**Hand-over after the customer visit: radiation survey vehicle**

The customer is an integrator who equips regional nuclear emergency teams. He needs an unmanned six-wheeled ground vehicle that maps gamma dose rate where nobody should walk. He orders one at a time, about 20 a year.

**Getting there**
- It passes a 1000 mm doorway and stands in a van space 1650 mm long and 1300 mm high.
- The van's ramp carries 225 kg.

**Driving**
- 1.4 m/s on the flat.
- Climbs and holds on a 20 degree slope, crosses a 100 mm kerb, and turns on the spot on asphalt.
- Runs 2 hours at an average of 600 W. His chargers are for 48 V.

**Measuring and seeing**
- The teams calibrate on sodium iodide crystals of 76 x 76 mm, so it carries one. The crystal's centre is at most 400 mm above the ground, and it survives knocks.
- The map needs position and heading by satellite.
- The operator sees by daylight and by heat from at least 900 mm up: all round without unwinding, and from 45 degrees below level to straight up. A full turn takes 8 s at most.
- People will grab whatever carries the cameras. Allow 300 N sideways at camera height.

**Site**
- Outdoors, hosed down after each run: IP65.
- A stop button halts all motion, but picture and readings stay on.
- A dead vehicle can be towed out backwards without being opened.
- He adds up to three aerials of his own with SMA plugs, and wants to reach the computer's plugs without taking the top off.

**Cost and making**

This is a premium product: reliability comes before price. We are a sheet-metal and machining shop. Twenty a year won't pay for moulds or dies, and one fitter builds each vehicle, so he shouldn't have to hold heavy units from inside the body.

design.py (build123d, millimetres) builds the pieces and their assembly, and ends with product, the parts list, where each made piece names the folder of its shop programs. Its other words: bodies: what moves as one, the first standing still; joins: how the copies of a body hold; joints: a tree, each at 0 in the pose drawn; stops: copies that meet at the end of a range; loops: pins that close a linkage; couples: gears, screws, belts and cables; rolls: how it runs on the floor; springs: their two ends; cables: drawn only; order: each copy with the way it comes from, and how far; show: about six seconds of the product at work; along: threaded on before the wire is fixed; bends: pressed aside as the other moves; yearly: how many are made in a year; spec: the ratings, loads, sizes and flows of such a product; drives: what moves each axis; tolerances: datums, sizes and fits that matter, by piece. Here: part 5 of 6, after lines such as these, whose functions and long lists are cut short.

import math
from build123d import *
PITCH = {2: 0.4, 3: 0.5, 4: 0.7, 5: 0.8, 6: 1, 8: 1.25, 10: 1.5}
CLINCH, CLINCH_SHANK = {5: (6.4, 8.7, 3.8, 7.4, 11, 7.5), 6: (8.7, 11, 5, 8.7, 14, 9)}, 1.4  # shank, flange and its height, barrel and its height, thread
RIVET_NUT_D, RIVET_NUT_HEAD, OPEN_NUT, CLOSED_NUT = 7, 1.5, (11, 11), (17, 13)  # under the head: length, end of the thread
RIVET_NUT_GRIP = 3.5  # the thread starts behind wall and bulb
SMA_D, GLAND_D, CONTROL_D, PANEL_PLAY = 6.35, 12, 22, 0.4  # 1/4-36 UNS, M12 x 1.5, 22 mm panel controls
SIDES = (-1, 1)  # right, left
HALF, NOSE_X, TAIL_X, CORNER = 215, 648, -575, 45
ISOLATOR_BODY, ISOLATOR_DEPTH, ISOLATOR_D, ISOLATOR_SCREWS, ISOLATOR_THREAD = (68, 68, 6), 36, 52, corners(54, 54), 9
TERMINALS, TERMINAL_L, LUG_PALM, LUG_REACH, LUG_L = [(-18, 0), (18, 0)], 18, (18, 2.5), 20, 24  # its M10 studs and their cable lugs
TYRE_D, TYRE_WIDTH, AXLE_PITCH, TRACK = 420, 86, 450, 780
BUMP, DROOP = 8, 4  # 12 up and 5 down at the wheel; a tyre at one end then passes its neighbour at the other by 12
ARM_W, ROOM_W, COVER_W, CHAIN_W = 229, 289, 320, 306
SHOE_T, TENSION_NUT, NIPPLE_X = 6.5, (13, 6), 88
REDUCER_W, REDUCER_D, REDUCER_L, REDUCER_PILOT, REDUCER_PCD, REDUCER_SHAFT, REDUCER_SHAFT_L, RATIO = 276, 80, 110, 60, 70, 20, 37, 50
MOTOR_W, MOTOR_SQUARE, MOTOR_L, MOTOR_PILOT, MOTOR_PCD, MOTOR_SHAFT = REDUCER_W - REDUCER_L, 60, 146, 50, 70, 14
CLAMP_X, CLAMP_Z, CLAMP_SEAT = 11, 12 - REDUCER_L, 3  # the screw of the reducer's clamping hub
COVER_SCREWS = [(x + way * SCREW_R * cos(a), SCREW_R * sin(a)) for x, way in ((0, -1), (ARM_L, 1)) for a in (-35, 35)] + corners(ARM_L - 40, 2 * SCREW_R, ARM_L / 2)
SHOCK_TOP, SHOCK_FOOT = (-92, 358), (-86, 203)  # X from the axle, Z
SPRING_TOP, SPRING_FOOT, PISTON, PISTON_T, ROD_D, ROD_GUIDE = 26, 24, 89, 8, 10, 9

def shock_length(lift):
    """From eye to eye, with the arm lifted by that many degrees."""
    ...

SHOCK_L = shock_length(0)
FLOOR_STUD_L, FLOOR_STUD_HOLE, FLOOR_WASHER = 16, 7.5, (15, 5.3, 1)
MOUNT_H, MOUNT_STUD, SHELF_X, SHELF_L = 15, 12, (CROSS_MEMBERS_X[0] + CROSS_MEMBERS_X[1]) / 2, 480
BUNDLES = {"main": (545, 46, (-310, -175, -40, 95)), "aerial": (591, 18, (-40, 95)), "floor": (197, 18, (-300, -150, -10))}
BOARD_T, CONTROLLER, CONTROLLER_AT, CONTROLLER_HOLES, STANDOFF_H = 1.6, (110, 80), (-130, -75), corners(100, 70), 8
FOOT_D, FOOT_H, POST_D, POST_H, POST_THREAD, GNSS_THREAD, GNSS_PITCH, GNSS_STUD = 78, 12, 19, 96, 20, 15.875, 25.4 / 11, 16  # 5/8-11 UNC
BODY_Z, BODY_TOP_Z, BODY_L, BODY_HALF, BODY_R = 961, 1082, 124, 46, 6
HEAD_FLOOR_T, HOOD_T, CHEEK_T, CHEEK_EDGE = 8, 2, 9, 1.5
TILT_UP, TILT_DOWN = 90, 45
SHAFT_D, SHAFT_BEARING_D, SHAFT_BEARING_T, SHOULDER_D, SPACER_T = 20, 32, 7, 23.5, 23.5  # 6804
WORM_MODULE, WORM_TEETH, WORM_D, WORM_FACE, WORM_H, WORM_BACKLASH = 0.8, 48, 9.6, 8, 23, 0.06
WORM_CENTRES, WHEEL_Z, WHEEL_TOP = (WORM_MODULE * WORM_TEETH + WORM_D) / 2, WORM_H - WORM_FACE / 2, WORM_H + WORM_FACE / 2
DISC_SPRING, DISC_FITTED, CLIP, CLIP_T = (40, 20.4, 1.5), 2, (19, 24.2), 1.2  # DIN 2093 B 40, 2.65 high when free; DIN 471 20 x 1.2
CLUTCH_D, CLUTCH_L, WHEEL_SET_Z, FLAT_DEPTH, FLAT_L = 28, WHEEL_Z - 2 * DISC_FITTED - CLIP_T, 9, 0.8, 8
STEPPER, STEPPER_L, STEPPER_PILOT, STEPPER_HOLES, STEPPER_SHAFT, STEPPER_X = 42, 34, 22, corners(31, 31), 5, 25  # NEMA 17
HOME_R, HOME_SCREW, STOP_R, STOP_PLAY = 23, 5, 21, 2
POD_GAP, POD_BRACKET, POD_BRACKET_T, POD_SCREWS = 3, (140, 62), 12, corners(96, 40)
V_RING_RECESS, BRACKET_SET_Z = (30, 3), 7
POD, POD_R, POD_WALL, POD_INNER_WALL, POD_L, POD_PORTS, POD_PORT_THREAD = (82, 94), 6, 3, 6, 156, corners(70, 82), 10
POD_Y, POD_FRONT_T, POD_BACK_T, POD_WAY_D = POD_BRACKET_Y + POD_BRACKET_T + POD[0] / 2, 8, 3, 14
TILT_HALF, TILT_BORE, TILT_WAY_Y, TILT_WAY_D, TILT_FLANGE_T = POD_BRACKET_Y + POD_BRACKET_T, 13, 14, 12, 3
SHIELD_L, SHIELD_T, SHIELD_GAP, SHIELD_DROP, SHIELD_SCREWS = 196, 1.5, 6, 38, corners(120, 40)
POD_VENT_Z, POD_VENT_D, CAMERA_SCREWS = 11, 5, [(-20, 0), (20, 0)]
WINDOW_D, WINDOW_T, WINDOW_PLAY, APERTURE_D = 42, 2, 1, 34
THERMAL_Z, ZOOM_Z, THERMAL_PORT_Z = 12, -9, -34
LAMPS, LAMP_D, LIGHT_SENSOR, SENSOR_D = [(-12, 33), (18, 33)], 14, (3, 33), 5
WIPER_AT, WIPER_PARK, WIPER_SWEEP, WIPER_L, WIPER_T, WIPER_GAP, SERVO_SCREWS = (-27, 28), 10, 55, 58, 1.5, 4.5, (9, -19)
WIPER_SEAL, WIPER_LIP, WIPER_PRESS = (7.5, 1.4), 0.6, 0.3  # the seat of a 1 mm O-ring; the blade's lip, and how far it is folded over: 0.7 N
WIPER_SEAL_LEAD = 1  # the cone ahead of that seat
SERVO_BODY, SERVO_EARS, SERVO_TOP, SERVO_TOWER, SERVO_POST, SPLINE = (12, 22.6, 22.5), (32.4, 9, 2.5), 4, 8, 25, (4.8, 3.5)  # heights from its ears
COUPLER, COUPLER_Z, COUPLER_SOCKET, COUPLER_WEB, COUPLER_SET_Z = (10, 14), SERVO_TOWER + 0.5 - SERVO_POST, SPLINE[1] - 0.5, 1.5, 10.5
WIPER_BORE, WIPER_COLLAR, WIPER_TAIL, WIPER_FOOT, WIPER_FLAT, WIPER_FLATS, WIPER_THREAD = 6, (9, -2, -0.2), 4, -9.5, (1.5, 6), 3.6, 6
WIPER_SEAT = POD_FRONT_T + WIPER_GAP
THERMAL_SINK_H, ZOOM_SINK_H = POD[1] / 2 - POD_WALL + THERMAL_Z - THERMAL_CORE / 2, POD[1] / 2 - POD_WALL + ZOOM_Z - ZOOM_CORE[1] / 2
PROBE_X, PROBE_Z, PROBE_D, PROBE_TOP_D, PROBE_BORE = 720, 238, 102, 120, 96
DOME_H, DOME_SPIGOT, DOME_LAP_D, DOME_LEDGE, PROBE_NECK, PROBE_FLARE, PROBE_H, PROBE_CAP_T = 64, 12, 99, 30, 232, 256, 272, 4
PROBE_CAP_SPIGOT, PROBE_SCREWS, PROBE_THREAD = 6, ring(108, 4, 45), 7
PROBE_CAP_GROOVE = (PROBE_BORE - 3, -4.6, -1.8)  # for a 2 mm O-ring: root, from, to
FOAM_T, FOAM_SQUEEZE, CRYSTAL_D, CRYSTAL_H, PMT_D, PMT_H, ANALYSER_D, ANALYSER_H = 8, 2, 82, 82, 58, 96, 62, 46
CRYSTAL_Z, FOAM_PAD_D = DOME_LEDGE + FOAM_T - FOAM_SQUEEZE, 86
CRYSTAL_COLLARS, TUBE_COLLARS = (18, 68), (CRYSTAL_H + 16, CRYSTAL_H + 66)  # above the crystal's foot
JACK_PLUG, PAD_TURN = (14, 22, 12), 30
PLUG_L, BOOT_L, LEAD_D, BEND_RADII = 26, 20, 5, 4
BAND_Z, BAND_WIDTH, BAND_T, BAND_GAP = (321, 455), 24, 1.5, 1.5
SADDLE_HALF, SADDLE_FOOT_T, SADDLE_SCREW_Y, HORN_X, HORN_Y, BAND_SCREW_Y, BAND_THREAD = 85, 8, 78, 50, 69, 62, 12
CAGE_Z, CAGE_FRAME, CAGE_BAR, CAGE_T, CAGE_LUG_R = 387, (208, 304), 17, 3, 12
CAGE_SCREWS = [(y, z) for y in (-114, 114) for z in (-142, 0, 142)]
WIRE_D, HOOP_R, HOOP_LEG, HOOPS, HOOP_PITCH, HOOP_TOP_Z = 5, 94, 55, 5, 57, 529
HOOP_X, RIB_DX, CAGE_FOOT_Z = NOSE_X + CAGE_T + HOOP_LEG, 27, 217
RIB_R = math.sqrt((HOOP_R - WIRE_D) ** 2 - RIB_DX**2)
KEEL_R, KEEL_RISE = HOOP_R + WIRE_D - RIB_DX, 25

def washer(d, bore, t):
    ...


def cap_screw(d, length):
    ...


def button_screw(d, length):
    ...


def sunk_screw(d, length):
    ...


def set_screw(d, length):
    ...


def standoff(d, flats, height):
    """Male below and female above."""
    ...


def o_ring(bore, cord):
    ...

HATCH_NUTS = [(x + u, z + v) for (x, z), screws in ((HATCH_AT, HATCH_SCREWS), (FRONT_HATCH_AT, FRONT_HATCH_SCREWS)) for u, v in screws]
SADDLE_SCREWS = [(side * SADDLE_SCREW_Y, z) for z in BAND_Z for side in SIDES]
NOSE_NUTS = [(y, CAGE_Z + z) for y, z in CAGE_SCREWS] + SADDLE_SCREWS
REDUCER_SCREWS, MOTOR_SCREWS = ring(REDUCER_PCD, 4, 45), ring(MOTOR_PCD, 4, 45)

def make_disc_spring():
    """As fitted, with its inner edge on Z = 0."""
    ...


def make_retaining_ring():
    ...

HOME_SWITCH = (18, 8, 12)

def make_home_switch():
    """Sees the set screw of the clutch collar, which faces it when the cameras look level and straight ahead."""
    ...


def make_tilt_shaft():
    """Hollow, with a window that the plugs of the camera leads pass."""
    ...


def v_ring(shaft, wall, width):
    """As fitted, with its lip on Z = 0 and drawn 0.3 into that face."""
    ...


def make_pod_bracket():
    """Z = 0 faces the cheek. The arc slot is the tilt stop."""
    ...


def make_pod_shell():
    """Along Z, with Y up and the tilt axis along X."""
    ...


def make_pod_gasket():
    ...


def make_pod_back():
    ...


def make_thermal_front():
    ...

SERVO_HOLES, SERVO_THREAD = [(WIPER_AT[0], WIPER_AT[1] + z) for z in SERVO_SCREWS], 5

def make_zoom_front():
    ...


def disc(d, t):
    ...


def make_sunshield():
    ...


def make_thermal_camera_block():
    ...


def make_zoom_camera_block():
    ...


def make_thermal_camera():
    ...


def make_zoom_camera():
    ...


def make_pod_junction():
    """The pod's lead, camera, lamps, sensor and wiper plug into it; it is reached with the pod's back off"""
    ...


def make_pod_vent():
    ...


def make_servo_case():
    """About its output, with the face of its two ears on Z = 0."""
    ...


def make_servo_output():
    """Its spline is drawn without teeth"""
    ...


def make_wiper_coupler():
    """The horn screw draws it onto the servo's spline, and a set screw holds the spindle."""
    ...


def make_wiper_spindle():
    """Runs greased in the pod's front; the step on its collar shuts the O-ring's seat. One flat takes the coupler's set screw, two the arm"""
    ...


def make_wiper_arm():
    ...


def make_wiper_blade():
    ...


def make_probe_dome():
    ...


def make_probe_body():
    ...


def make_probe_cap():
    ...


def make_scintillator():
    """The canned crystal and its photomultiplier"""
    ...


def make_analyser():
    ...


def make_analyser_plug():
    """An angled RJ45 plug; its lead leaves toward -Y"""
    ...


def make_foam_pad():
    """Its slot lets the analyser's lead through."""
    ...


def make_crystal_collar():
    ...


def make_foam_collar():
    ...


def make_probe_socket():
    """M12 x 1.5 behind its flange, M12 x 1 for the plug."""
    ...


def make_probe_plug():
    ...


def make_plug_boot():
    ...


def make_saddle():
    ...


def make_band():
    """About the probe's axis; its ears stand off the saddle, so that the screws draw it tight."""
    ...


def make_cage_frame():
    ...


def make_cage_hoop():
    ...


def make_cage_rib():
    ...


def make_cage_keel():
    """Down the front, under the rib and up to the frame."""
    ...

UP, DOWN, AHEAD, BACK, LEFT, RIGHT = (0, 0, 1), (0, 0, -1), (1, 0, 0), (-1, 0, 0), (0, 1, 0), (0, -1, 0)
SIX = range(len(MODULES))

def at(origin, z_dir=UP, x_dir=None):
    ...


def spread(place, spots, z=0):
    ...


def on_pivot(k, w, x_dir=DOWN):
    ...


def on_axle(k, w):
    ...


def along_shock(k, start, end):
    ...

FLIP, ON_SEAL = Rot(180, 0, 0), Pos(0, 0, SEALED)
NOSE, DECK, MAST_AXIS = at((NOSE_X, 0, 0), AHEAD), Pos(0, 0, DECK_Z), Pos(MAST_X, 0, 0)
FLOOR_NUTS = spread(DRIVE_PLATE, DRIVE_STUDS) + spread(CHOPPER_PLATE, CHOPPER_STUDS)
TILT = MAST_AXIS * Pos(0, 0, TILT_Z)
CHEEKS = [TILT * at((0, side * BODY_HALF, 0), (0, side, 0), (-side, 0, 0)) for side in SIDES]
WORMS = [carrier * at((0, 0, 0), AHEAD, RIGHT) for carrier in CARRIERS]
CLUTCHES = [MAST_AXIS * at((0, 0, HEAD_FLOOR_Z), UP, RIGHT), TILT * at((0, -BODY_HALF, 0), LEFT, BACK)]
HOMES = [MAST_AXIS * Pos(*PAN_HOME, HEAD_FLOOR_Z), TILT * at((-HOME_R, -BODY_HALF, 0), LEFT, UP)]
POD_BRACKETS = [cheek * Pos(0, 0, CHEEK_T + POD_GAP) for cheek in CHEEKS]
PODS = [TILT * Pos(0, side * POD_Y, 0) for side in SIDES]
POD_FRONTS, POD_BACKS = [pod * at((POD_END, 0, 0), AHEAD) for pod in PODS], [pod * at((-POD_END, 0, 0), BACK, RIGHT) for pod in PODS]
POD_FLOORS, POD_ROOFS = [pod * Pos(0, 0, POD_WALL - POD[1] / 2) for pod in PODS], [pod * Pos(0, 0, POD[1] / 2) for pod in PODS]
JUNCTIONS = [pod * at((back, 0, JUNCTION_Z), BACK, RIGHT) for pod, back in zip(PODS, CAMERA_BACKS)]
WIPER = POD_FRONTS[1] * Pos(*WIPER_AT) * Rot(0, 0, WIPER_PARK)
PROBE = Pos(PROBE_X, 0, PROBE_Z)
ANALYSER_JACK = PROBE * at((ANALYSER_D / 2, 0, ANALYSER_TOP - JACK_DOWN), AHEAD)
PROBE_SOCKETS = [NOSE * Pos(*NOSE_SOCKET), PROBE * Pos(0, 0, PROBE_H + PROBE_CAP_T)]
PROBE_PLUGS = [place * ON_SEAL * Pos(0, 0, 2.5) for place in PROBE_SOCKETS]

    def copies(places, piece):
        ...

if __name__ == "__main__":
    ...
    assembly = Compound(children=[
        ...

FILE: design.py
        *copies([clutch * place for clutch in CLUTCHES for place in (Pos(0, 0, CLIP_T + CLUTCH_L), Pos(0, 0, WHEEL_Z) * FLIP)], make_disc_spring()),  # Disc spring
        CLUTCHES[1] * make_retaining_ring(),  # Retaining ring-1
        *copies([clutch * at((SHAFT_D / 2 - FLAT_DEPTH + 5, 0, WHEEL_SET_Z), AHEAD) for clutch in CLUTCHES], set_screw(5, 5)),  # Locked wheel set screw
        *copies(HOMES, make_home_switch()),  # Home switch
        *copies([home * Pos(HOME_SCREW, 0, HOME_SWITCH[2]) for home in HOMES], cap_screw(3, 18)),  # Locked home screw
        TILT * at((0, 0, 0), LEFT, DOWN) * make_tilt_shaft(),  # Tilt shaft-1
        TILT * Pos(0, TILT_WAY_Y, -SHOULDER_D / 2 - 0.5) * washer(TILT_WAY_D + 0.3, 10, 6),  # Shaft grommet-1
        *copies([cheek * Pos(0, 0, CHEEK_T) for cheek in CHEEKS], v_ring(SHAFT_D, 4, POD_GAP + V_RING_RECESS[1])),  # V-ring seal
        *copies(POD_BRACKETS, make_pod_bracket()),  # Pod bracket
        *copies([bracket * at((0, FLAT_DEPTH - SHAFT_D / 2 - 10, BRACKET_SET_Z), RIGHT) for bracket in POD_BRACKETS], set_screw(5, 10)),  # Locked bracket set screw
        *copies([place * FLIP for bracket in POD_BRACKETS for place in spread(bracket, POD_SCREWS)], sunk_screw(4, 18)),  # Locked pod screw
        *copies([pod * at((0, 0, 0), (-side, 0, 0), (0, -side, 0)) for pod, side in zip(PODS, SIDES)], make_pod_shell()),  # Pod shell
        *copies([bracket * Pos(0, 0, POD_BRACKET_T) for bracket in POD_BRACKETS], washer(POD_WAY_D + 0.4, 11, POD_INNER_WALL)),  # Pod grommet
        *copies([pod * at((way * POD_L / 2, 0, 0), (way, 0, 0), (0, -side, 0)) for pod, side in zip(PODS, SIDES) for way in SIDES], make_pod_gasket()),  # Pod gasket
        POD_FRONTS[0] * make_thermal_front(),  # Thermal front-1
        POD_FRONTS[1] * make_zoom_front(),  # Zoom front-1
        *copies([place for front in POD_FRONTS for place in spread(front, POD_PORTS, POD_FRONT_T)], sunk_screw(3, 16)),  # Front screw
        *copies(POD_BACKS, make_pod_back()),  # Pod back
        *copies([place for back in POD_BACKS for place in spread(back, POD_PORTS, POD_BACK_T)], sunk_screw(3, 10)),  # Back screw
        POD_FRONTS[0] * Pos(0, THERMAL_Z, POD_FRONT_T - WINDOW_T) * disc(WINDOW_D, WINDOW_T),  # Thermal window-1
        POD_FRONTS[1] * Pos(0, ZOOM_Z, POD_FRONT_T - WINDOW_T) * disc(WINDOW_D, WINDOW_T),  # Zoom window-1
        *copies(spread(POD_FRONTS[1], LAMPS, POD_FRONT_T - 14), disc(LAMP_D - 0.1, 14)),  # Illuminator
        *copies([POD_FRONTS[0] * Pos(0, THERMAL_PORT_Z, -2), POD_FRONTS[1] * Pos(*LIGHT_SENSOR, -2)], disc(SENSOR_D - 0.1, POD_FRONT_T + 2)),  # Light sensor
        POD_FLOORS[0] * make_thermal_camera_block(),  # Thermal camera block-1
        POD_FLOORS[1] * make_zoom_camera_block(),  # Zoom camera block-1
        POD_FLOORS[0] * Pos(0, 0, THERMAL_SINK_H) * make_thermal_camera(),  # Thermal camera-1
        POD_FLOORS[1] * Pos(0, 0, ZOOM_SINK_H) * make_zoom_camera(),  # Zoom camera-1
        *copies(JUNCTIONS, make_pod_junction()),  # Pod junction
        *copies([place for floor in POD_FLOORS for place in spread(floor, CAMERA_SCREWS, -POD_WALL - 1)], washer(7.5, 3.6, 1)),  # Camera screw seal
        *copies([place * FLIP for place in spread(POD_FLOORS[0], CAMERA_SCREWS, -POD_WALL - 1)], cap_screw(3, 45)),  # Thermal camera screw
        *copies([place * FLIP for place in spread(POD_FLOORS[1], CAMERA_SCREWS, -POD_WALL - 1)], cap_screw(3, 20)),  # Zoom camera screw
        *copies([pod * at((0, side * POD[0] / 2, POD_VENT_Z), (0, side, 0)) for pod, side in zip(PODS, SIDES)], make_pod_vent()),  # Pod vent
        *copies([place for roof in POD_ROOFS for place in spread(roof, SHIELD_SCREWS)], washer(8, 3.2, SHIELD_GAP)),  # Shield spacer
        *copies([roof * at((0, 0, SHIELD_GAP), UP, (side, 0, 0)) for roof, side in zip(POD_ROOFS, SIDES)], make_sunshield()),  # Sunshield
        *copies([place for roof in POD_ROOFS for place in spread(roof, SHIELD_SCREWS, SHIELD_GAP + SHIELD_T)], button_screw(3, 12)),  # Locked shield screw
        *copies(spread(POD_FRONTS[1] * FLIP, [(x, -y) for x, y in SERVO_HOLES]), standoff(2, 3.5, SERVO_POST)),  # Locked servo post
        POD_FRONTS[1] * Pos(*WIPER_AT, -SERVO_POST) * make_servo_case(),  # Wiper servo case-1
        WIPER * Pos(0, 0, WIPER_SEAL_LEAD + WIPER_SEAL[1] / 2) * o_ring(5.7, 1),  # Wiper O-ring-1
        WIPER * Pos(0, 0, -SERVO_POST) * make_servo_output(),  # Wiper servo output-1
        WIPER * Pos(0, 0, COUPLER_Z) * make_wiper_coupler(),  # Wiper coupler-1
        WIPER * Pos(0, 0, COUPLER_Z + COUPLER_SOCKET + COUPLER_WEB) * cap_screw(2, 6),  # Locked horn screw-1
        WIPER * at((WIPER_FLAT[0] + 4, 0, COUPLER_Z + COUPLER_SET_Z), AHEAD) * set_screw(3, 4),  # Locked coupler set screw-1
        WIPER * make_wiper_spindle(),  # Wiper spindle-1
        *copies([place * FLIP for place in spread(POD_FRONTS[1], SERVO_HOLES, -SERVO_POST - SERVO_EARS[2])], cap_screw(2, 6)),  # Servo screw
        WIPER * Pos(0, 0, WIPER_SEAT) * make_wiper_arm(),  # Wiper arm-1
        WIPER * Pos(0, 0, POD_FRONT_T) * make_wiper_blade(),  # Wiper blade-1
        WIPER * Pos(0, 0, WIPER_SEAT + WIPER_T) * washer(5, 2.2, 0.3),  # Wiper washer-1
        WIPER * Pos(0, 0, WIPER_SEAT + WIPER_T + 0.3) * cap_screw(2, 6),  # Locked wiper screw-1
        PROBE * make_probe_dome(),  # Probe dome-1
        PROBE * Pos(0, 0, DOME_H) * make_probe_body(),  # Probe body-1
        PROBE * Pos(0, 0, PROBE_H) * make_probe_cap(),  # Probe cap-1
        PROBE * Pos(0, 0, PROBE_H + sum(PROBE_CAP_GROOVE[1:]) / 2) * o_ring(PROBE_CAP_GROOVE[0], 2),  # Probe O-ring-1
        *copies(spread(PROBE, PROBE_SCREWS, PROBE_H + PROBE_CAP_T), sunk_screw(3, 10)),  # Probe screw
        PROBE * Pos(0, 0, CRYSTAL_Z) * make_scintillator(),  # Scintillator-1
        PROBE * Pos(0, 0, CRYSTAL_Z + CRYSTAL_H + PMT_H - 12) * make_analyser(),  # Analyser-1
        ANALYSER_JACK * make_analyser_plug(),  # Analyser plug-1
        *copies([PROBE * Pos(0, 0, z) * Rot(0, 0, PAD_TURN) for z in (DOME_LEDGE, PROBE_H - PROBE_CAP_SPIGOT - FOAM_T)], make_foam_pad()),  # Foam pad
        *copies([PROBE * Pos(0, 0, CRYSTAL_Z + z) for z in TUBE_COLLARS], make_foam_collar()),  # Foam collar
        *copies([PROBE * Pos(0, 0, CRYSTAL_Z + z) for z in CRYSTAL_COLLARS], make_crystal_collar()),  # Crystal collar
        *copies([place * ON_SEAL for place in PROBE_SOCKETS], make_probe_socket()),  # Probe socket
        *copies(PROBE_PLUGS, make_probe_plug()),  # Probe plug
        *copies([plug * Pos(0, 0, PLUG_L) for plug in PROBE_PLUGS], make_plug_boot()),  # Probe plug boot
        *copies([Pos(NOSE_X, 0, z) for z in BAND_Z], make_saddle()),  # Saddle
        *copies(spread(NOSE, SADDLE_SCREWS, SADDLE_FOOT_T), button_screw(6, 16)),  # Locked saddle screw
        *copies([Pos(PROBE_X, 0, z) for z in BAND_Z], make_band()),  # Band
        *copies(spread(NOSE, [(side * BAND_SCREW_Y, z) for z in BAND_Z for side in SIDES], HORN_X + BAND_GAP + BAND_T), cap_screw(4, 12)),  # Locked band screw
        NOSE * Pos(0, CAGE_Z) * make_cage_frame(),  # Cage frame-1
        *copies([Pos(HOOP_X, 0, HOOP_TOP_Z - k * HOOP_PITCH) for k in range(HOOPS)], make_cage_hoop()),  # Cage hoop
        at((HOOP_X + RIB_DX, 0, CAGE_FOOT_Z + RIB_R), AHEAD, DOWN) * make_cage_rib(),  # Cage rib-1
        at((HOOP_X + RIB_DX, 0, CAGE_FOOT_Z - WIRE_D + KEEL_R), RIGHT) * make_cage_keel(),  # Cage keel-1
        *copies(spread(NOSE * Pos(0, CAGE_Z), CAGE_SCREWS, CAGE_T), button_screw(6, 10)),  # Locked cage screw
    ])


# ======== Product
GREY, WHITE, YELLOW, BLACK = "#8799b8 paint", "#f1f2f4 paint", "#e2d30e paint", "black plastic"
BRIGHT, DARK = "stainless steel", "blackened stainless steel"
S235, ALU, SHEET_ALU, STAINLESS = "mild steel S235", "aluminium 6061-T6", "aluminium 5052-H32", "stainless steel 304"


def made(material, finish, *names):
    return {name: {"folder": name.lower().replace(" ", "_"), "material": material, "finish": finish} for name in names}


def bought(what, *names, **more):
    return {name: {"bought": what, **more} for name in names}


def threads(d, spots, start, end, male=False, pitch=None):
    return [{"male": male, "d": d, "pitch": pitch or PITCH[d], "from": [x, y, start], "to": [x, y, end]} for x, y in spots]


AXIS, SMA_PITCH = [(0, 0)], 25.4 / 36
REDUCER = "planetary reducer, 80 mm, two stages, 50:1, 110 N m rated and 176 peak, with heavy output bearings for 3 kN"
MOTOR = "brushless servo motor, 60 mm, 48 V 400 W, 1.27 N m, 3000 rpm, with 24 V spring brake 1.3 N m, Hall sensors and 2500-line encoder"
WHEEL = "airless wheel 420 x 86: honeycomb tyre on a pressed steel rim, four studs on 100"
SHOCK = "coil-over shock absorber 167 x 36, spring 7.5 N/mm, with bump and rebound buffers"
STEPPER_NAME = "stepper motor NEMA 17, 42 x 34, 1.5 A, 0.32 N m, shaft 5 x 24 with a flat"
SLIP_RING = "capsule slip ring 12.5 mm, 18 ways of 2 A, for Ethernet"
SERVO = "micro servo 5 V, 0.2 N m, with potentiometer, metal gears and a 4.8 spline"
GNSS, PROBE_PLUG = "survey GNSS antenna, 5/8-11, with TNC plug", "M12 cable plug, 8 poles, IP67"
CONTROL_THREAD = threads(CONTROL_D, AXIS, 0, -14, True, 1.5)
# What is called locked goes in with thread lock, which also seals a thread that is tapped through
PIECES = {
    **made(S235, GREY, "Floor", "Side wall", "Nose plate", "Tail plate", "Backing plate", "Floor member", "Cross member", "Side rail", "Rail cap", "Corner rail", "Nose rail", "Cross rail", "Seam rail", "Tow eye"),
    **made(SHEET_ALU, GREY, "Front lid", "Rear lid", "Mast doubler", "Side rib", "Seam rib", "Hatch", "Front hatch"),
    **made("foam", "black foam", "Front lid gasket", "Rear lid gasket", "Battery pad", "Foam pad", "Foam collar", "Crystal collar"),
    **made("rubber EPDM", "black rubber", "Hatch gasket", "Front hatch gasket", "Pod gasket", "Hood gasket", "Isolator seal"),
    **made(SHEET_ALU, "aluminium", "Retainer", "Rating plate", "Battery tray", "Battery strap", "Drive plate", "Chopper plate", "Power panel", "Shelf"),
    **made(ALU, "aluminium", "Pivot tube", "Shock bracket", "Antenna foot", "Antenna post", "Lidar plate", "Cap post", "Saddle", "Tie bar", "Bearing cap"),
    **made(ALU, "aluminium", "Inner spacer", "Outer spacer", "Upper spacer", "Thermal camera block", "Zoom camera block"),
    **made(ALU, GREY, "Right arm", "Left arm", "Arm cover"),
    **made("acetal (POM)", BLACK, "Chain shoe"),
    **made(STAINLESS, "stainless steel", "Band", "Thrust cap"),
    **made(STAINLESS, "#e6e8e6 paint", "Cage frame", "Cage hoop", "Cage rib", "Cage keel"),
    **made(STAINLESS, "black paint", "Wiper arm"),
    **made("steel C45", "blackened steel", "Drive sprocket", "Wheel sprocket"),
    **made("alloy steel 42CrMo4", "zinc steel", "Axle"),
    **made("stainless steel 420", "stainless steel", "Wear sleeve"),
    **made("aluminium 7075-T6", "#b5a47e aluminium", "Hub"),
    **made("aluminium 7075-T6", "aluminium", "Worm carrier"),

    **made("steel C45", "zinc steel", "Hub washer", "Sprocket washer"),
    **made("stainless steel 303", "stainless steel", "Spindle", "Tilt shaft", "Clutch collar", "Eye sleeve", "Wiper spindle"),
    **made("alloy steel 42CrMo4", "blackened steel", "Worm"),
    **made("phosphor bronze", "bronze", "Worm wheel"),
    **made(ALU, WHITE, "Rain cap", "Pan base", "Head floor", "Right cheek", "Left cheek", "Pod bracket", "Pod shell", "Thermal front", "Zoom front"),
    **made("aluminium 6063-T6", WHITE, "Mast tube"),
    **made(SHEET_ALU, WHITE, "Mast foot", "Mast top", "Hood", "Sunshield", "Pod back"),
    **made(ALU, YELLOW, "Probe dome", "Probe body"),
    **made(ALU, "#232a3a paint", "Probe cap"),
    **made("FR4", "green", "Controller board", "Head board"),
    **bought("blind self-clinching nut M5", "Hatch nut", material="steel", finish="zinc steel", threads=threads(5, AXIS, -CLINCH_SHANK, CLINCH[5][-1])),
    **bought("blind self-clinching nut M6", "Nose nut", material="steel", finish="zinc steel", threads=threads(6, AXIS, -CLINCH_SHANK, CLINCH[6][-1])),
    **bought("rivet nut M5, closed end, with a seal under its flat head", "Rail rivet nut", material="steel", finish="zinc steel", grams=3, threads=threads(5, AXIS, -RIVET_NUT_GRIP, -CLOSED_NUT[1])),
    **bought("rivet nut M5, flat head", "Floor rivet nut", "Member rivet nut", material="steel", finish="zinc steel", grams=2, threads=threads(5, AXIS, -RIVET_NUT_GRIP, -OPEN_NUT[1])),
    **bought("weld stud ISO 13918 PT M5 x 16, unplated", "Floor stud", material="mild steel", finish="steel", threads=threads(5, AXIS, 1.5, FLOOR_STUD_L, True)),
    **bought("large washer ISO 7093 M5, 5.3 x 15 x 1", "Floor washer", material="steel", finish="zinc steel"),
    **bought("ISO7380 M5x16", "Locked lid screw", finish=DARK),
    **bought("ISO7380 M3x8", "Locked hood screw", finish=BRIGHT),
    **bought("ISO7380 M3x12", "Locked shield screw", finish=BRIGHT),
    **bought("ISO7380 M4x16", "Cheek screw", finish=BRIGHT),
    **bought("ISO7380 M6x10", "Locked cage screw", finish=BRIGHT),
    **bought("ISO7380 M6x16", "Locked saddle screw", finish=BRIGHT),
    **bought("ISO4762 M2x6", "Servo screw", "Locked wiper screw", "Locked horn screw"),
    **bought("ISO4762 M3x6", "Locked board screw"),
    **bought("ISO4762 M3x8", "Stepper screw", "Locked worm end screw"),
    **bought("ISO4762 M3x10", "Lidar screw", finish=BRIGHT),
    **bought("ISO4762 M3x12", "Locked thrust screw"),
    **bought("ISO4762 M3x18", "Locked home screw"),
    **bought("ISO4762 M3x20", "Zoom camera screw", finish=BRIGHT),
    **bought("ISO4762 M3x45", "Thermal camera screw", finish=BRIGHT),
    **bought("ISO4762 M3x60", "Locked post screw"),
    **bought("ISO4762 M4x8", "Locked unit screw", "Locked lidar plate screw"),
    **bought("ISO4762 M4x12", "Spindle screw", "Locked carrier screw", "Locked band screw", "Hub clamp screw", finish=BRIGHT),
    **bought("ISO4762 M4x16", "Locked cover screw", finish=BRIGHT),
    **bought("ISO4762 M5x10", "Locked hatch screw", "Locked isolator screw", finish=BRIGHT),
    **bought("ISO4762 M5x10", "Locked shelf screw"),
    **bought("ISO4762 M5x16", "Locked motor screw", "Locked plate screw", "Locked collar screw"),
    **bought("ISO4762 M5x20", "Locked strap screw"),
    **bought("ISO7380 M5x16", "Head screw", finish=BRIGHT),
    **bought("ISO4762 M6x25", "Mast screw", finish=BRIGHT),
    **bought("ISO7040 M6", "Mast nut"),
    **bought("ISO7380 M6x30", "Locked reducer screw"),
    **bought("ISO4762 M6x25", "Locked bracket screw", finish=BRIGHT),
    **bought("ISO4762 M10x25", "Locked wheel stud", finish=BRIGHT),
    **bought("ISO4762 M10x55", "Locked shock bolt", finish="zinc steel"),
    **bought("ISO10642 M3x8", "Bearing cap screw"),
    **bought("ISO10642 M3x10", "Back screw", "Probe screw", finish=BRIGHT),
    **bought("ISO10642 M3x16", "Front screw", finish=BRIGHT),
    **bought("ISO10642 M4x18", "Locked pod screw"),
    **bought("ISO10642 M6x20", "Locked sprocket screw"),
    **bought("ISO10642 M10x25", "Locked hub screw", finish=BRIGHT),
    **bought("ISO4026 M3x4", "Locked worm set screw", "Locked coupler set screw"),
    **bought("ISO4026 M5x5", "Locked wheel set screw"),
    **bought("ISO4026 M5x10", "Locked bracket set screw"),
    **bought("ISO4026 M5x16", "Locked keeper screw", finish=BRIGHT),
    **bought("ISO4026 M8x35", "Tension screw", finish=BRIGHT),
    **bought("sealing lock nut M8 with a polyamide ring", "Tension nut", material="steel", finish="zinc steel", threads=threads(8, AXIS, 0, TENSION_NUT[1])),
    **bought("grease nipple DIN 71412 A M6", "Grease nipple", material="steel", finish="zinc steel", threads=threads(6, AXIS, 0, -5.5, True)),
    **bought("disc spring DIN 2093 B 40, 40 x 20.4 x 1.5", "Disc spring", material="spring steel", finish="blackened steel"),
    **bought("wave spring washer for a 32 mm bearing, 26.5 x 31.5 x 0.5", "Wave spring", material="spring steel", finish="steel", flexible=True),
    **bought("retaining ring (circlip) DIN 471 20 x 1.2", "Retaining ring", material="spring steel", finish="blackened steel"),
    **bought("ISO7040 M10", "Wheel nut", "Terminal nut"),
    **bought("ISO7040 M5", "Head nut", "Floor nut", finish=BRIGHT),
    **bought("ISO4762 M8x30", "Locked antenna screw"),
    **bought("ISO4035 M12x1.5", "Gland nut"),
    **bought("ISO7089 M2", "Wiper washer"),
    **bought("ISO7089 M10", "Shock washer"),
    **bought("ISO2338 4x12", "Cover dowel", "Stop pin", "Collar dowel", "Cheek dowel", "Carrier dowel"),
    **bought("GLAND M12", "Gland", finish=BLACK),
    **bought("ORING 112x2", "Collar O-ring"),
    **bought("ORING 112x3.5", "Pivot O-ring"),
    **bought("ORING 93x2", "Probe O-ring"),
    **bought("ORING 5.7x1", "Wiper O-ring"),
    **bought("BEARING 6804", "Head bearing inner ring", "Head bearing outer ring"),
    **bought("BEARING 626", "Worm bearing inner ring", "Worm bearing outer ring"),
    **bought("ball bearing 61817-2RS, 85 x 110 x 13", "Large pivot bearing inner ring", material="steel", finish="steel", grams=100),
    **bought("ball bearing 61817-2RS, 85 x 110 x 13", "Large pivot bearing outer ring", material="steel", finish="steel", grams=170),
    **bought("ball bearing 61816-2RS, 80 x 100 x 10", "Small pivot bearing inner ring", material="steel", finish="steel", grams=55),
    **bought("ball bearing 61816-2RS, 80 x 100 x 10", "Small pivot bearing outer ring", material="steel", finish="steel", grams=95),
    **bought("ball bearing 6206-2RS, 30 x 62 x 16", "Axle bearing inner ring", material="steel", finish="steel", grams=65),
    **bought("ball bearing 6206-2RS, 30 x 62 x 16", "Axle bearing outer ring", material="steel", finish="steel", grams=135),
    **bought("double-lip shaft seal 35 x 52 x 7, NBR", "Shaft seal", material="rubber NBR", finish="black rubber", grams=15),
    **bought("V-ring seal 40, NBR", "Hub seal", material="rubber NBR", finish="black rubber", grams=4),
    **bought("shim ring DIN 988 45 x 56 x 0.5, stainless", "Seal face", material="stainless steel", finish="stainless steel"),
    **bought("V-ring seal 20, NBR", "V-ring seal", material="rubber NBR", finish="black rubber", grams=1),
    **bought("V-ring seal 60, NBR", "Neck seal", material="rubber NBR", finish="black rubber", grams=7),
    **bought("wiper rubber 4 wide with a 0.6 lip, EPDM, cut to 44", "Wiper blade", material="rubber EPDM", finish="black rubber"),
    **bought("foam tape 4 x 2, closed cell, self-adhesive", "Hood seal", material="foam", finish="black foam"),
    **bought("push-in grommet for a 12 mm hole, EPDM", "Lead grommet", material="rubber EPDM", finish="black rubber"),
    **bought("slit strain-relief grommet for a 40 mm hole and a 10 mm bundle, EPDM", "Mast grommet", material="rubber EPDM", finish="black rubber"),
    **bought("self-adhesive wire saddle 46 x 11", "Wide wire saddle", material="PA6", finish="white plastic"),
    **bought("self-adhesive wire saddle 18 x 11", "Wire saddle", material="PA6", finish="white plastic"),
    **bought("grommet sleeve 12 x 10 x 6, EPDM", "Shaft grommet", material="rubber EPDM", finish="black rubber"),
    **bought("grommet sleeve 14 x 11 x 6, EPDM", "Pod grommet", material="rubber EPDM", finish="black rubber"),
    **bought("flat seal 22 x 28 x 1, EPDM", "Control seal", material="rubber EPDM", finish="black rubber"),
    **bought("flat seal 12 x 16 x 1, EPDM", "Gland seal", material="rubber EPDM", finish="black rubber"),
    **bought("parallel key DIN 6885 A 6 x 6 x 28", "Drive key", material="steel", finish="steel"),
    **bought("parallel key DIN 6885 A 10 x 8 x 22", "Axle key", material="steel", finish="steel"),
    **bought("parallel key DIN 6885 A 8 x 7 x 50", "Hub key", material="steel", finish="steel"),
    **bought("roller chain 08B-1, 12.7 mm pitch, 38 links", "Chain", material="steel", finish="blackened steel", grams=333),
    **bought("slotted lock nut M20 x 1 with a radial locking thread", "Locked spindle nut", material="steel", finish="steel",
             threads=threads(SHAFT_D, AXIS, 0, 6, pitch=1) + [{"male": False, "d": 3, "pitch": PITCH[3], "from": [16, 0, 3], "to": [SHAFT_D / 2, 0, 3]}]),
    **bought("ISO4026 M3x6", "Locked nut set screw"),
    **bought(REDUCER, "Reducer case", material="aluminium", finish="aluminium", grams=1650, threads=threads(6, REDUCER_SCREWS, 0, -15) + threads(5, MOTOR_SCREWS, -REDUCER_L, 13 - REDUCER_L)),
    **bought(REDUCER, "Reducer output", material="steel", finish="steel", grams=450, threads=threads(6, AXIS, REDUCER_SHAFT_L, REDUCER_SHAFT_L - 18)),
    **bought(REDUCER, "Reducer input", material="steel", finish="steel", grams=150, threads=[{"male": False, "d": 4, "pitch": PITCH[4], "from": [CLAMP_X, -0.5, CLAMP_Z], "to": [CLAMP_X, -11, CLAMP_Z]}]),
    **bought(MOTOR, "Motor stator", material="aluminium", finish="black paint", grams=1300),
    **bought(MOTOR, "Motor rotor", material="steel", finish="steel", grams=400),
    **bought(WHEEL, "Rim", material="steel", finish=WHITE, grams=2400),
    **bought(WHEEL, "Tyre", material="rubber NR", finish="#69655e rubber", grams=4400),
    **bought(SHOCK, "Shock body", material="aluminium", finish="black paint", grams=130),
    **bought(SHOCK, "Shock rod", material="steel", finish="steel", grams=110),
    **bought(SHOCK, "Shock spring", material="spring steel", finish="black paint", grams=50),
    **bought(SHOCK, "Bump buffer", "Rebound buffer", material="rubber NBR", finish="black rubber"),
    **bought("LiFePO4 battery 48 V 40 Ah of 4 C cells, with a 160 A protection board, thermistors, a fused charge port and two handles", "Battery", material="steel", finish="black paint", grams=19000),
    **bought("rubber mount 16 x 15, M5 x 12 stud and M5 thread", "Rubber mount", material="rubber NR", finish="black rubber", grams=12, threads=threads(5, AXIS, 0, -MOUNT_STUD, True) + threads(5, AXIS, MOUNT_H, MOUNT_H - 8)),
    **bought("hexagon standoff M3 x 8, male and female", "Standoff", material="brass", finish="brass", threads=threads(3, AXIS, 0, -6, True) + threads(3, AXIS, STANDOFF_H, STANDOFF_H - 6)),
    **bought("hexagon standoff M2 x 25, male and female", "Locked servo post", material="brass", finish="brass", threads=threads(2, AXIS, 0, -4, True) + threads(2, AXIS, SERVO_POST, SERVO_POST - 6)),
    **bought("dual-channel servo drive 48 V, 2 x 15 A, 30 A peak, CAN, with brake outputs and a 24 V input that frees the brakes without power", "Servo drive", material="aluminium", finish="black paint", grams=650),
    **bought("brake chopper 57 V with its resistor, 300 W, 1.5 kW for 20 s, with an 85 C thermostat", "Brake chopper", material="aluminium", finish="aluminium", grams=500),
    **bought("DC-DC converter 48 V to 24 V, 15 A, with constant-current limit", "Converter 24 V", material="aluminium", finish="aluminium", grams=300),
    **bought("DC-DC converter 48 V to 12 V, 10 A, filtered, with constant-current limit", "Converter 12 V", material="aluminium", finish="aluminium", grams=300),
    **bought("fuse 150 A 58 V in its holder", "Main fuse", material="PA6", finish=BLACK, grams=90),
    **bought("DC contactor 150 A, 24 V coil", "Contactor", material="PA6", finish=BLACK, grams=300),
    **bought("wire-wound resistor 10 ohm 25 W", "Precharge resistor", material="aluminium", finish="brass", grams=15),
    **bought("relay 60 V DC 10 A, normally open, 24 V coil", "Precharge relay", material="PA6", finish=BLACK, grams=45),
    **bought("distribution block 150 A, two poles, with branch fuses", "Distribution block", material="PA6", finish=BLACK, grams=280),
    **bought("covered fuse box 58 V with a minus bar, and blade fuses of 10, 5 and 5 A", "Live fuse box", material="PA6", finish=BLACK, grams=130),
    **bought("covered fuse box 12 V with a minus bar, and blade fuses of 4, 2, 2 and 2 A", "Fuse box 12 V", material="PA6", finish=BLACK, grams=80),
    **bought("fanless computer 12 V 30 W with CAN, Ethernet and serial ports", "Computer", material="aluminium", finish="aluminium", grams=1200),
    **bought("five-port Ethernet hub 12 V with power over Ethernet", "Ethernet hub", material="steel", finish="black paint", grams=220),
    **bought("video and data transceiver 12 V 8 W, for outside aerials", "Radio", material="aluminium", finish="black paint", grams=250),
    **bought("dual-antenna RTK receiver with inertial unit, for outside aerials", "GNSS receiver", material="aluminium", finish="aluminium", grams=95),
    **bought("remote control receiver 5 V, serial, for an outside aerial", "Remote receiver", material="ABS", finish=BLACK, grams=20),
    **bought("emergency stop button 22 mm, latching, normally closed, 10 A, IP65", "Stop button", material="PA6", finish="#c81e1e plastic", grams=60, threads=CONTROL_THREAD),
    **bought("push button 22 mm, normally open, IP65", "Start button", material="stainless steel", finish="stainless steel", grams=35, threads=CONTROL_THREAD),
    **bought("battery isolator switch 60 V 150 A, IP65, for mounting behind a panel, with two M10 studs", "Isolator", material="PA6", finish="#c81e1e plastic", grams=240,
             threads=threads(5, ISOLATOR_SCREWS, 0, ISOLATOR_THREAD) + threads(10, TERMINALS, ISOLATOR_DEPTH, ISOLATOR_DEPTH + TERMINAL_L, True)),
    **bought("angled tube cable lug 25 mm2 for M10, sleeved", "Cable lug", material="copper", finish="zinc steel", grams=16),
    **bought("charge socket 20 A with cap, IP67", "Charge socket", material="PA6", finish=BLACK, grams=45, threads=CONTROL_THREAD),
    **bought("two-pole keyed socket 24 V 5 A with cap, IP67", "Brake release socket", material="PA6", finish=BLACK, grams=40, threads=CONTROL_THREAD),
    **bought("panel nut M22 x 1.5", "Control nut", material="brass", finish="chrome", threads=threads(CONTROL_D, AXIS, 0, 6, pitch=1.5)),
    **bought("membrane vent M12 x 1.5", "Hull vent", material="PA6", finish=BLACK, threads=threads(GLAND_D, AXIS, 0, -10, True, 1.5)),
    **bought("membrane vent M5", "Pod vent", "Head vent", material="PA6", finish=BLACK, threads=threads(5, AXIS, 0, -5, True)),
    **bought("SMA bulkhead socket, sealed", "SMA socket", material="brass", finish="chrome", threads=threads(SMA_D, AXIS, 0, -9, True, SMA_PITCH) + threads(SMA_D, AXIS, 2.5, 10, True, SMA_PITCH)),
    **bought("SMA nut 1/4-36", "SMA nut", material="brass", finish="chrome", threads=threads(SMA_D, AXIS, 0, 2.5, pitch=SMA_PITCH)),
    **bought("SMA dust cap", "SMA cap", material="brass", finish="chrome", threads=threads(SMA_D, AXIS, 0, 8, pitch=SMA_PITCH)),
    **bought("whip antenna, SMA", "Whip antenna", material="ASA", finish=BLACK, grams=25, threads=threads(SMA_D, AXIS, 0, 8, pitch=SMA_PITCH)),
    **bought(GNSS, "Antenna boot", material="PVC", finish=BLACK),
    **bought(GNSS, "GNSS antenna", material="ASA", finish="white plastic", grams=380, threads=threads(GNSS_THREAD, AXIS, 0, GNSS_STUD + 2, pitch=GNSS_PITCH)),
    **bought("2D lidar scanner 5 V, 40 m, IP65", "Lidar", material="PC", finish=BLACK, grams=115),
    **bought(STEPPER_NAME, "Stepper stator", material="steel", finish="black paint", grams=170, threads=threads(3, STEPPER_HOLES, 0, -5)),
    **bought(STEPPER_NAME, "Stepper rotor", material="steel", finish="steel", grams=50),
    **bought(SLIP_RING, "Slip ring case", material="PC", finish=BLACK, grams=8),
    **bought(SLIP_RING, "Slip ring rotor", material="PC", finish=BLACK, grams=2),
    **bought("reflective optical home switch 5 V", "Home switch", material="PC", finish=BLACK, grams=3),
    **bought(SERVO, "Wiper servo case", material="PA6", finish=BLACK, grams=10),
    **bought(SERVO, "Wiper servo output", material="steel", finish="steel", grams=2, threads=threads(2, AXIS, SERVO_TOWER + SPLINE[1], SERVO_TOWER + SPLINE[1] - WIPER_THREAD)),
    **bought("shaft coupler from a 4.8 spline to a 4 mm bore", "Wiper coupler", material="aluminium", finish="aluminium",
             threads=[{"male": False, "d": 3, "pitch": PITCH[3], "from": [COUPLER[0] / 2, 0, COUPLER_SET_Z], "to": [WIPER_TAIL / 2, 0, COUPLER_SET_Z]}]),
    **bought("germanium window 42 x 2", "Thermal window", material="germanium", finish="#27364a glass", grams=15),
    **bought("glass window 42 x 2", "Zoom window", material="glass", finish="clear", grams=7),
    **bought("infrared illuminator 14 mm, 12 V 1 W, sealed", "Illuminator", material="PC", finish="#3a3a42 plastic", grams=4),
    **bought("light sensor 5 mm, sealed", "Light sensor", material="PC", finish="#9a9aa0 plastic", grams=1),
    **bought("thermal camera core 640 x 512 with 25 mm lens, Ethernet, 12 V 3 W", "Thermal camera", material="aluminium", finish="black paint", grams=220, threads=threads(3, CAMERA_SCREWS, 0, 8)),
    **bought("zoom camera block 20 x, Ethernet, 12 V 4 W", "Zoom camera", material="aluminium", finish="black paint", grams=240, threads=threads(3, CAMERA_SCREWS, 0, 8)),
    **bought("plug-in junction board with JST GH sockets, self-adhesive", "Pod junction", material="PA6", finish=BLACK, grams=5),
    **bought("aluminium spacer 8 x 3.2 x 6", "Shield spacer", material="aluminium", finish="black paint"),
    **bought("aluminium spacer 10 x 5.3 x 3.5", "Gasket limiter", material="aluminium", finish="aluminium"),
    **bought("large washer ISO 7093 M8, 8.4 x 24 x 2", "Antenna washer", material="steel", finish="zinc steel"),
    **bought("large washer ISO 7093 M3, 3.2 x 9 x 0.8", "Worm washer", material="steel", finish="zinc steel"),
    **bought("bonded seal M3, 3.6 x 7.5 x 1", "Camera screw seal", material="stainless steel", finish="stainless steel"),
    **bought("sodium iodide scintillator 76 x 76 with photomultiplier", "Scintillator", material="aluminium", finish="aluminium", grams=1750),
    **bought("multichannel analyser tube base with high-voltage supply, power over Ethernet", "Analyser", material="aluminium", finish="black paint", grams=200),
    **bought("angled RJ45 plug on a flat lead", "Analyser plug", material="PC", finish=BLACK, grams=5),
    **bought("M12 panel socket, 8 poles, IP67", "Probe socket", material="brass", finish="chrome", grams=20, threads=threads(GLAND_D, AXIS, 0, -10, True, 1.5) + threads(GLAND_D, AXIS, 2.5, 12, True, 1)),
    **bought(PROBE_PLUG, "Probe plug boot", material="PVC", finish=BLACK),
    **bought(PROBE_PLUG, "Probe plug", material="brass", finish="chrome", grams=25, threads=threads(GLAND_D, AXIS, 0, 10, pitch=1)),
}


def some(piece, count=1, after=0):
    return [f"{piece}-{after + n + 1}" for n in range(count)]


def each(*pieces):
    return [f"{piece}-1" for piece in pieces]


def of(k, *pieces, count=1):
    """The copies of those pieces in the k-th module, drive or pod."""
    return [name for piece in pieces for name in some(piece, count, k * count)]


def one(k, piece):
    return f"{piece}-{k + 1}"


def arm_of(k):
    return one(k % 3, "Right arm" if k < 3 else "Left arm")


def wall_saddles(n):
    main, aerial, floor = (len(places) for _, _, places in BUNDLES.values())
    return [*of(n, "Wide wire saddle", count=main), *of(n, "Wire saddle", count=aerial), *some("Wire saddle", floor, 2 * aerial + n * floor)]


def place_of(location):
    return list(location.position)


STATIONS = [f"{end} {side}" for side in ("right", "left") for end in ("front", "middle", "rear")]
PIVOT_RACES = [f"{size} pivot bearing outer ring" for size in ("Large", "Small")]
BODIES, JOINS, JOINTS, LOOPS, COUPLES, SPRINGS, STOPS, BENDS, DRIVES = {"hull": []}, [], [], [], [], [], [], [], []


def join(how, first, *others):
    JOINS.extend([first, other, how] for other in others)


def hinge(name, on, place, axis, **more):
    JOINTS.append({"name": name, "type": "hinge", "on": on, "moves": name, "at": place_of(place), "axis": axis, **more})


# MIG welds on the hull, unbroken round its skin, and discharge welds under its studs; TIG on mast and cage, short TIG stitches under the lids
join("weld", "Floor-1", *some("Side wall", 2), "Nose plate-1", "Tail plate-1", *some("Floor member", 4), *some("Backing plate", 6))
for stud in some("Floor stud", len(FLOOR_NUTS)):
    join("weld", stud, "Floor-1")
for n in range(2):
    join("weld", one(n, "Side wall"), "Nose plate-1", "Tail plate-1", one(n, "Side rail"), *of(n, "Backing plate", count=3))
    join("weld", one(n, "Side rail"), one(n, "Rail cap"), one(n, "Corner rail"), "Cross rail-1", "Seam rail-1")
    join("press", one(n, "Side wall"), *of(n, "Hatch nut", count=len(HATCH_NUTS)))  # they clinch, as the nose nuts do: the sheet flows into a groove in the shank
    join("crimp", one(n, "Side rail"), *some("Rail rivet nut", 8)[n::2])
    join("crimp", one(n, "Floor member"), *of(n, "Floor rivet nut", count=2))
    join("glue", one(n, "Side wall"), *wall_saddles(n))
for n in range(4):
    join("weld", one(n, "Cross member"), one(min(n, 2), "Backing plate"), one(min(n, 2) + 3, "Backing plate"))
    join("crimp", one(n, "Cross member"), *of(n, "Member rivet nut", count=2))
join("weld", "Nose rail-1", *some("Corner rail", 2))
join("weld", "Nose plate-1", "Nose rail-1", *some("Corner rail", 2))
join("weld", "Tail plate-1", "Cross rail-1", "Backing plate-3", "Backing plate-6", *some("Tow eye", 2))
join("weld", "Front lid-1", "Mast doubler-1", *some("Side rib", 2), *some("Seam rib", 2, 2))
for rib in some("Side rib", 2):
    join("weld", rib, "Mast doubler-1", *some("Seam rib", 2, 2))
join("weld", "Rear lid-1", *some("Seam rib", 2))
join("weld", "Mast tube-1", "Mast foot-1", "Mast top-1")
for wire_name in each("Cage frame", "Cage rib", "Cage keel"):
    join("weld", wire_name, *some("Cage hoop", HOOPS))
join("weld", "Cage keel-1", "Cage rib-1", "Cage frame-1")
join("press", "Nose plate-1", *some("Nose nut", len(NOSE_NUTS)))
for gasket in each("Front lid gasket", "Rear lid gasket"):
    join("glue", gasket, *some("Side rail", 2), "Seam rail-1")
join("glue", "Battery tray-1", *some("Battery pad", 4, 8))
join("glue", "Rating plate-1", "Nose plate-1")
join("glue", "Probe dome-1", "Probe body-1", "Foam pad-1")
join("glue", "Probe cap-1", "Foam pad-2")
join("glue", "Scintillator-1", *some("Foam collar", 2), *some("Crystal collar", 2))
join("press", "Probe dome-1", "Crystal collar-1")
join("press", "Probe body-1", "Crystal collar-2", *some("Foam collar", 2))
join("press", "Analyser-1", "Scintillator-1", "Analyser plug-1")  # it plugs onto the tube's pins, and the plug latches in its jack
join("glue", "Slip ring case-1", "Spindle-1")
join("glue", "Thermal front-1", "Thermal window-1", "Light sensor-1")
join("glue", "Zoom front-1", "Zoom window-1", "Light sensor-2", *some("Illuminator", 2))
join("glue", "Wiper arm-1", "Wiper blade-1")
join("glue", "Right cheek-1", "Hood seal-1")
join("glue", "Left cheek-1", "Hood seal-2")
join("glue", "Head floor-1", *some("Hood gasket", 2))
join("press", "Head floor-1", "Neck seal-1", "Head bearing outer ring-2", *some("Cheek dowel", 4), *some("Carrier dowel", 2))
join("press", "Right cheek-1", "Stop pin-1", "Head bearing outer ring-3", *some("Carrier dowel", 2, 2))
join("press", "Left cheek-1", "Head bearing outer ring-4")
join("press", "Lidar plate-1", "Lead grommet-1")
join("press", "Mast doubler-1", "Mast grommet-1")
join("press", "Tilt shaft-1", "Shaft grommet-1")
join("snap", "Retaining ring-1", "Tilt shaft-1")
# These faces, and the heads of the screws through them, are bedded on non-setting sealant, which parts again; only their screws hold them
join("glue", "Front lid-1", "Mast foot-1", "Lidar plate-1")
join("glue", "Rear lid-1", *some("Antenna foot", 2))
join("glue", "Mast top-1", "Pan base-1")
join("glue", "Head floor-1", "Right cheek-1", "Left cheek-1")
for n in range(2):
    join("glue", one(n, "Pod shell"), one(n, "Pod bracket"))
    join("glue", one(n, "Antenna foot"), one(n, "Antenna post"))
for k in SIX:
    join("glue", arm_of(k), one(k, "Arm cover"))
    join("glue", one(k // 3, "Side wall"), one(k, "Shock bracket"))

for n in range(2):
    join("glue", one(n, "Battery strap"), *of(n, "Battery pad", count=4))
    join("clamp", one(n, "Band"), "Probe body-1")
    join("press", one(n, "Worm"), one(n, "Worm bearing inner ring"))
    join("press", "Tilt shaft-1", one(n, "V-ring seal"))
    join("press", one(n, "Pod shell"), one(n, "Pod grommet"))
    join("glue", one(n, "Tie bar"), one(n + 2, "Hood gasket"))
    join("glue", ("Thermal camera-1", "Zoom camera-1")[n], one(n, "Pod junction"))

for k, station in enumerate(STATIONS):
    arm, wheel, output, rotor, shock, rod = (f"{station} {part}" for part in ("arm", "wheel", "sprocket", "rotor", "shock", "shock rod"))
    BODIES[arm] = [arm_of(k), *of(k, *PIVOT_RACES, "Arm cover", "Shaft seal", "Seal face", "Chain", "Grease nipple"), *of(k, "Cover dowel", "Axle bearing outer ring", "Chain shoe", "Tension screw", "Tension nut", count=2),
                   *of(k, "Locked cover screw", count=len(COVER_SCREWS)), *of(2 * k + 1, "Eye sleeve", "Shock washer", "Locked shock bolt")]
    BODIES[wheel] = [*of(k, "Axle", "Wear sleeve", "Hub seal", "Wheel sprocket", "Axle key", "Hub key", "Hub", "Hub washer", "Locked hub screw", "Rim", "Tyre"), *of(k, "Axle bearing inner ring", count=2),
                     *of(k, "Locked wheel stud", "Wheel nut", count=4)]
    BODIES[output] = of(k, "Reducer output", "Drive sprocket", "Drive key", "Sprocket washer", "Locked sprocket screw")
    BODIES[rotor] = of(k, "Motor rotor", "Reducer input", "Hub clamp screw")
    BODIES[shock], BODIES[rod] = of(k, "Shock body", "Shock spring", "Rebound buffer"), of(k, "Shock rod", "Bump buffer")
    top, foot = along_shock(k, SHOCK_TOP, SHOCK_FOOT), along_shock(k, SHOCK_FOOT, SHOCK_TOP)
    hinge(arm, "hull", on_pivot(k, (ARM_W + ROOM_W) / 2), LEFT, range=[-DROOP, BUMP])
    hinge(wheel, arm, on_axle(k, TRACK / 2), LEFT)
    hinge(output, "hull", on_pivot(k, REDUCER_W), LEFT)
    hinge(rotor, "hull", on_pivot(k, MOTOR_W), LEFT)
    hinge(shock, "hull", top, LEFT, range=[-8, 8])
    JOINTS.append({"name": rod, "type": "slide", "on": shock, "moves": rod, "at": place_of(top * Pos(0, 0, SHOCK_L - PISTON)), "axis": list((top.position - foot.position).normalized()),
                   "range": [SHOCK_L - shock_length(-DROOP), SHOCK_L - shock_length(BUMP)]})
    LOOPS.append({"between": [rod, arm], "at": place_of(foot), "axis": LEFT})
    SPRINGS.append({"copy": one(k, "Shock spring"), "from": [shock, place_of(top * Pos(0, 0, SPRING_TOP))], "to": [rod, place_of(foot * Pos(0, 0, SPRING_FOOT))]})
    STOPS += [{"joint": arm, "at": end, "between": of(k, "Shock body", "Shock rod")} for end in (-DROOP, BUMP)]
    BENDS += [of(k, "Bump buffer", "Shock body"), of(k, "Rebound buffer", "Shock rod")]
    COUPLES.append({"follows": output, "drive": wheel, "between": of(k, "Drive sprocket", "Wheel sprocket"), "belt": one(k, "Chain")})
    COUPLES.append({"follows": rotor, "drive": output, "ratio": RATIO, "between": of(k, "Reducer input", "Reducer output"), "unit": True})
    DRIVES.append({"joint": wheel, "by": of(k, "Motor stator", "Motor rotor"), "rated": 46, "peak": 90, "speed": 444, "brake": True})
    join("press", arm_of(k), *of(k, *PIVOT_RACES), *of(k, "Cover dowel", count=2))
    join("press", one(k, "Pivot tube"), one(k, "Collar dowel"))
    join("press", one(k, "Arm cover"), one(k, "Shaft seal"))
    join("glue", one(k, "Arm cover"), one(k, "Seal face"))
    join("glue", one(k, "Axle"), one(k, "Wear sleeve"))
    join("press", one(k, "Hub"), one(k, "Hub seal"))
    join("press", one(k, "Axle"), *of(k, "Axle bearing inner ring", count=2))
    join("clamp", one(k, "Reducer input"), one(k, "Motor rotor"))

BODIES["pan"] = [*each("Head floor", "Outer spacer", "Bearing cap", "Right cheek", "Left cheek", "Stop pin", "Hood", "Head board", "Slip ring rotor", "Neck seal", "Wave spring", "Head vent"),
                 *of(0, "Head bearing outer ring", "Cheek dowel", "Carrier dowel", "Hood gasket", count=4),
                 *some("Bearing cap screw", 3), *some("Cheek screw", 8), *some("Locked hood screw", 8), *some("Locked board screw", 4, 4), *some("Locked carrier screw", 4), *some("Stepper screw", 8),
                 *some("Locked thrust screw", 4), *of(0, "Hood seal", "Tie bar", "Worm carrier", "Thrust cap", "Worm bearing outer ring", "Stepper stator", "Home switch", "Locked home screw", count=2)]
BODIES["tilt"] = [*each("Tilt shaft", "Shaft grommet", "Thermal front", "Zoom front", "Thermal window", "Zoom window", "Thermal camera block", "Zoom camera block", "Thermal camera", "Zoom camera", "Wiper servo case", "Wiper O-ring"),
                  "Retaining ring-1", *of(1, "Worm wheel", "Clutch collar", "Locked wheel set screw"), *of(1, "Head bearing inner ring", "Disc spring", count=2), *some("Pod junction", 2), *of(0, "Pod gasket", "Camera screw seal", count=4),
                  *of(0, "Locked pod screw", "Front screw", "Back screw", "Shield spacer", "Locked shield screw", count=8),
                  *of(0, "V-ring seal", "Pod bracket", "Locked bracket set screw", "Pod shell", "Pod grommet", "Pod back", "Illuminator", "Light sensor", "Thermal camera screw", "Zoom camera screw", "Pod vent", "Sunshield", "Servo screw",
                      "Locked servo post", count=2)]
BODIES["wiper"] = each("Wiper servo output", "Wiper coupler", "Locked horn screw", "Locked coupler set screw", "Wiper spindle", "Wiper arm", "Wiper blade", "Wiper washer", "Locked wiper screw")
hinge("pan", "hull", MAST_AXIS * Pos(0, 0, BODY_Z), UP)
hinge("tilt", "pan", TILT, RIGHT, range=[-TILT_DOWN, TILT_UP])
hinge("wiper", "tilt", WIPER, AHEAD, range=[0, WIPER_SWEEP])
for n, (axis, speed) in enumerate((("pan", 60), ("tilt", 40))):
    BODIES[f"{axis} worm"] = of(n, "Worm", "Locked worm set screw", "Worm bearing inner ring", "Worm washer", "Locked worm end screw", "Stepper rotor")
    hinge(f"{axis} worm", "pan", WORMS[n], AHEAD)
    COUPLES.append({"follows": f"{axis} worm", "drive": axis, "ratio": -WORM_TEETH, "between": of(n, "Worm", "Worm wheel")})
    DRIVES.append({"joint": axis, "by": of(n, "Stepper stator", "Stepper rotor"), "rated": 3, "peak": 5, "speed": speed})
DRIVES.append({"joint": "wiper", "by": each("Wiper servo case", "Wiper servo output"), "rated": 0.1, "peak": 0.2, "speed": 120})


# ---- Order of assembly
def put(names, way=None, travel=0, **more):
    return {"put": [names] if isinstance(names, str) else names, **({"from": list(way), "travel": travel} if way else {}), **more}


def group(name, *steps):
    return {"group": name, "steps": list(steps)}


def moved(way, by=-1):
    return [by * v for v in way]


def hull_steps():
    walls = [group(f"wall {n}", put(one(n, "Side wall")), put(of(n, "Hatch nut", count=len(HATCH_NUTS)), (0, -side, 0), 20), put(of(n, "Backing plate", count=3), (0, -side, 0), 20)) for n, side in enumerate(SIDES)]
    return [
        *walls,
        group("nose", put("Nose plate-1"), put(some("Nose nut", len(NOSE_NUTS)), BACK, 60)),
        group("top frame", put(some("Side rail", 2)), put(some("Rail cap", 2), BACK, 10), put(each("Cross rail", "Seam rail"), UP, 40), put(some("Corner rail", 2), UP, 40), put("Nose rail-1", UP, 40)),
        put("Floor-1"), put(some("Floor stud", len(FLOOR_NUTS)), UP, 20), put(some("Floor member", 4), UP, 40), put("@wall 0", RIGHT, 40), put("@wall 1", LEFT, 40), put("@nose", AHEAD, 80), put("Tail plate-1", BACK, 80),
        put(some("Cross member", 4), UP, 280), put("@top frame", UP, 40), put(some("Tow eye", 2), BACK, 20),
        put(some("Rail rivet nut", 8), UP, 30), put(some("Floor rivet nut", 4), UP, 500), put(some("Member rivet nut", 8), UP, 280),
        *[put(wall_saddles(n), path=[[0, -40 * side, 0], moved(UP, 480)]) for n, side in enumerate(SIDES)],
    ]
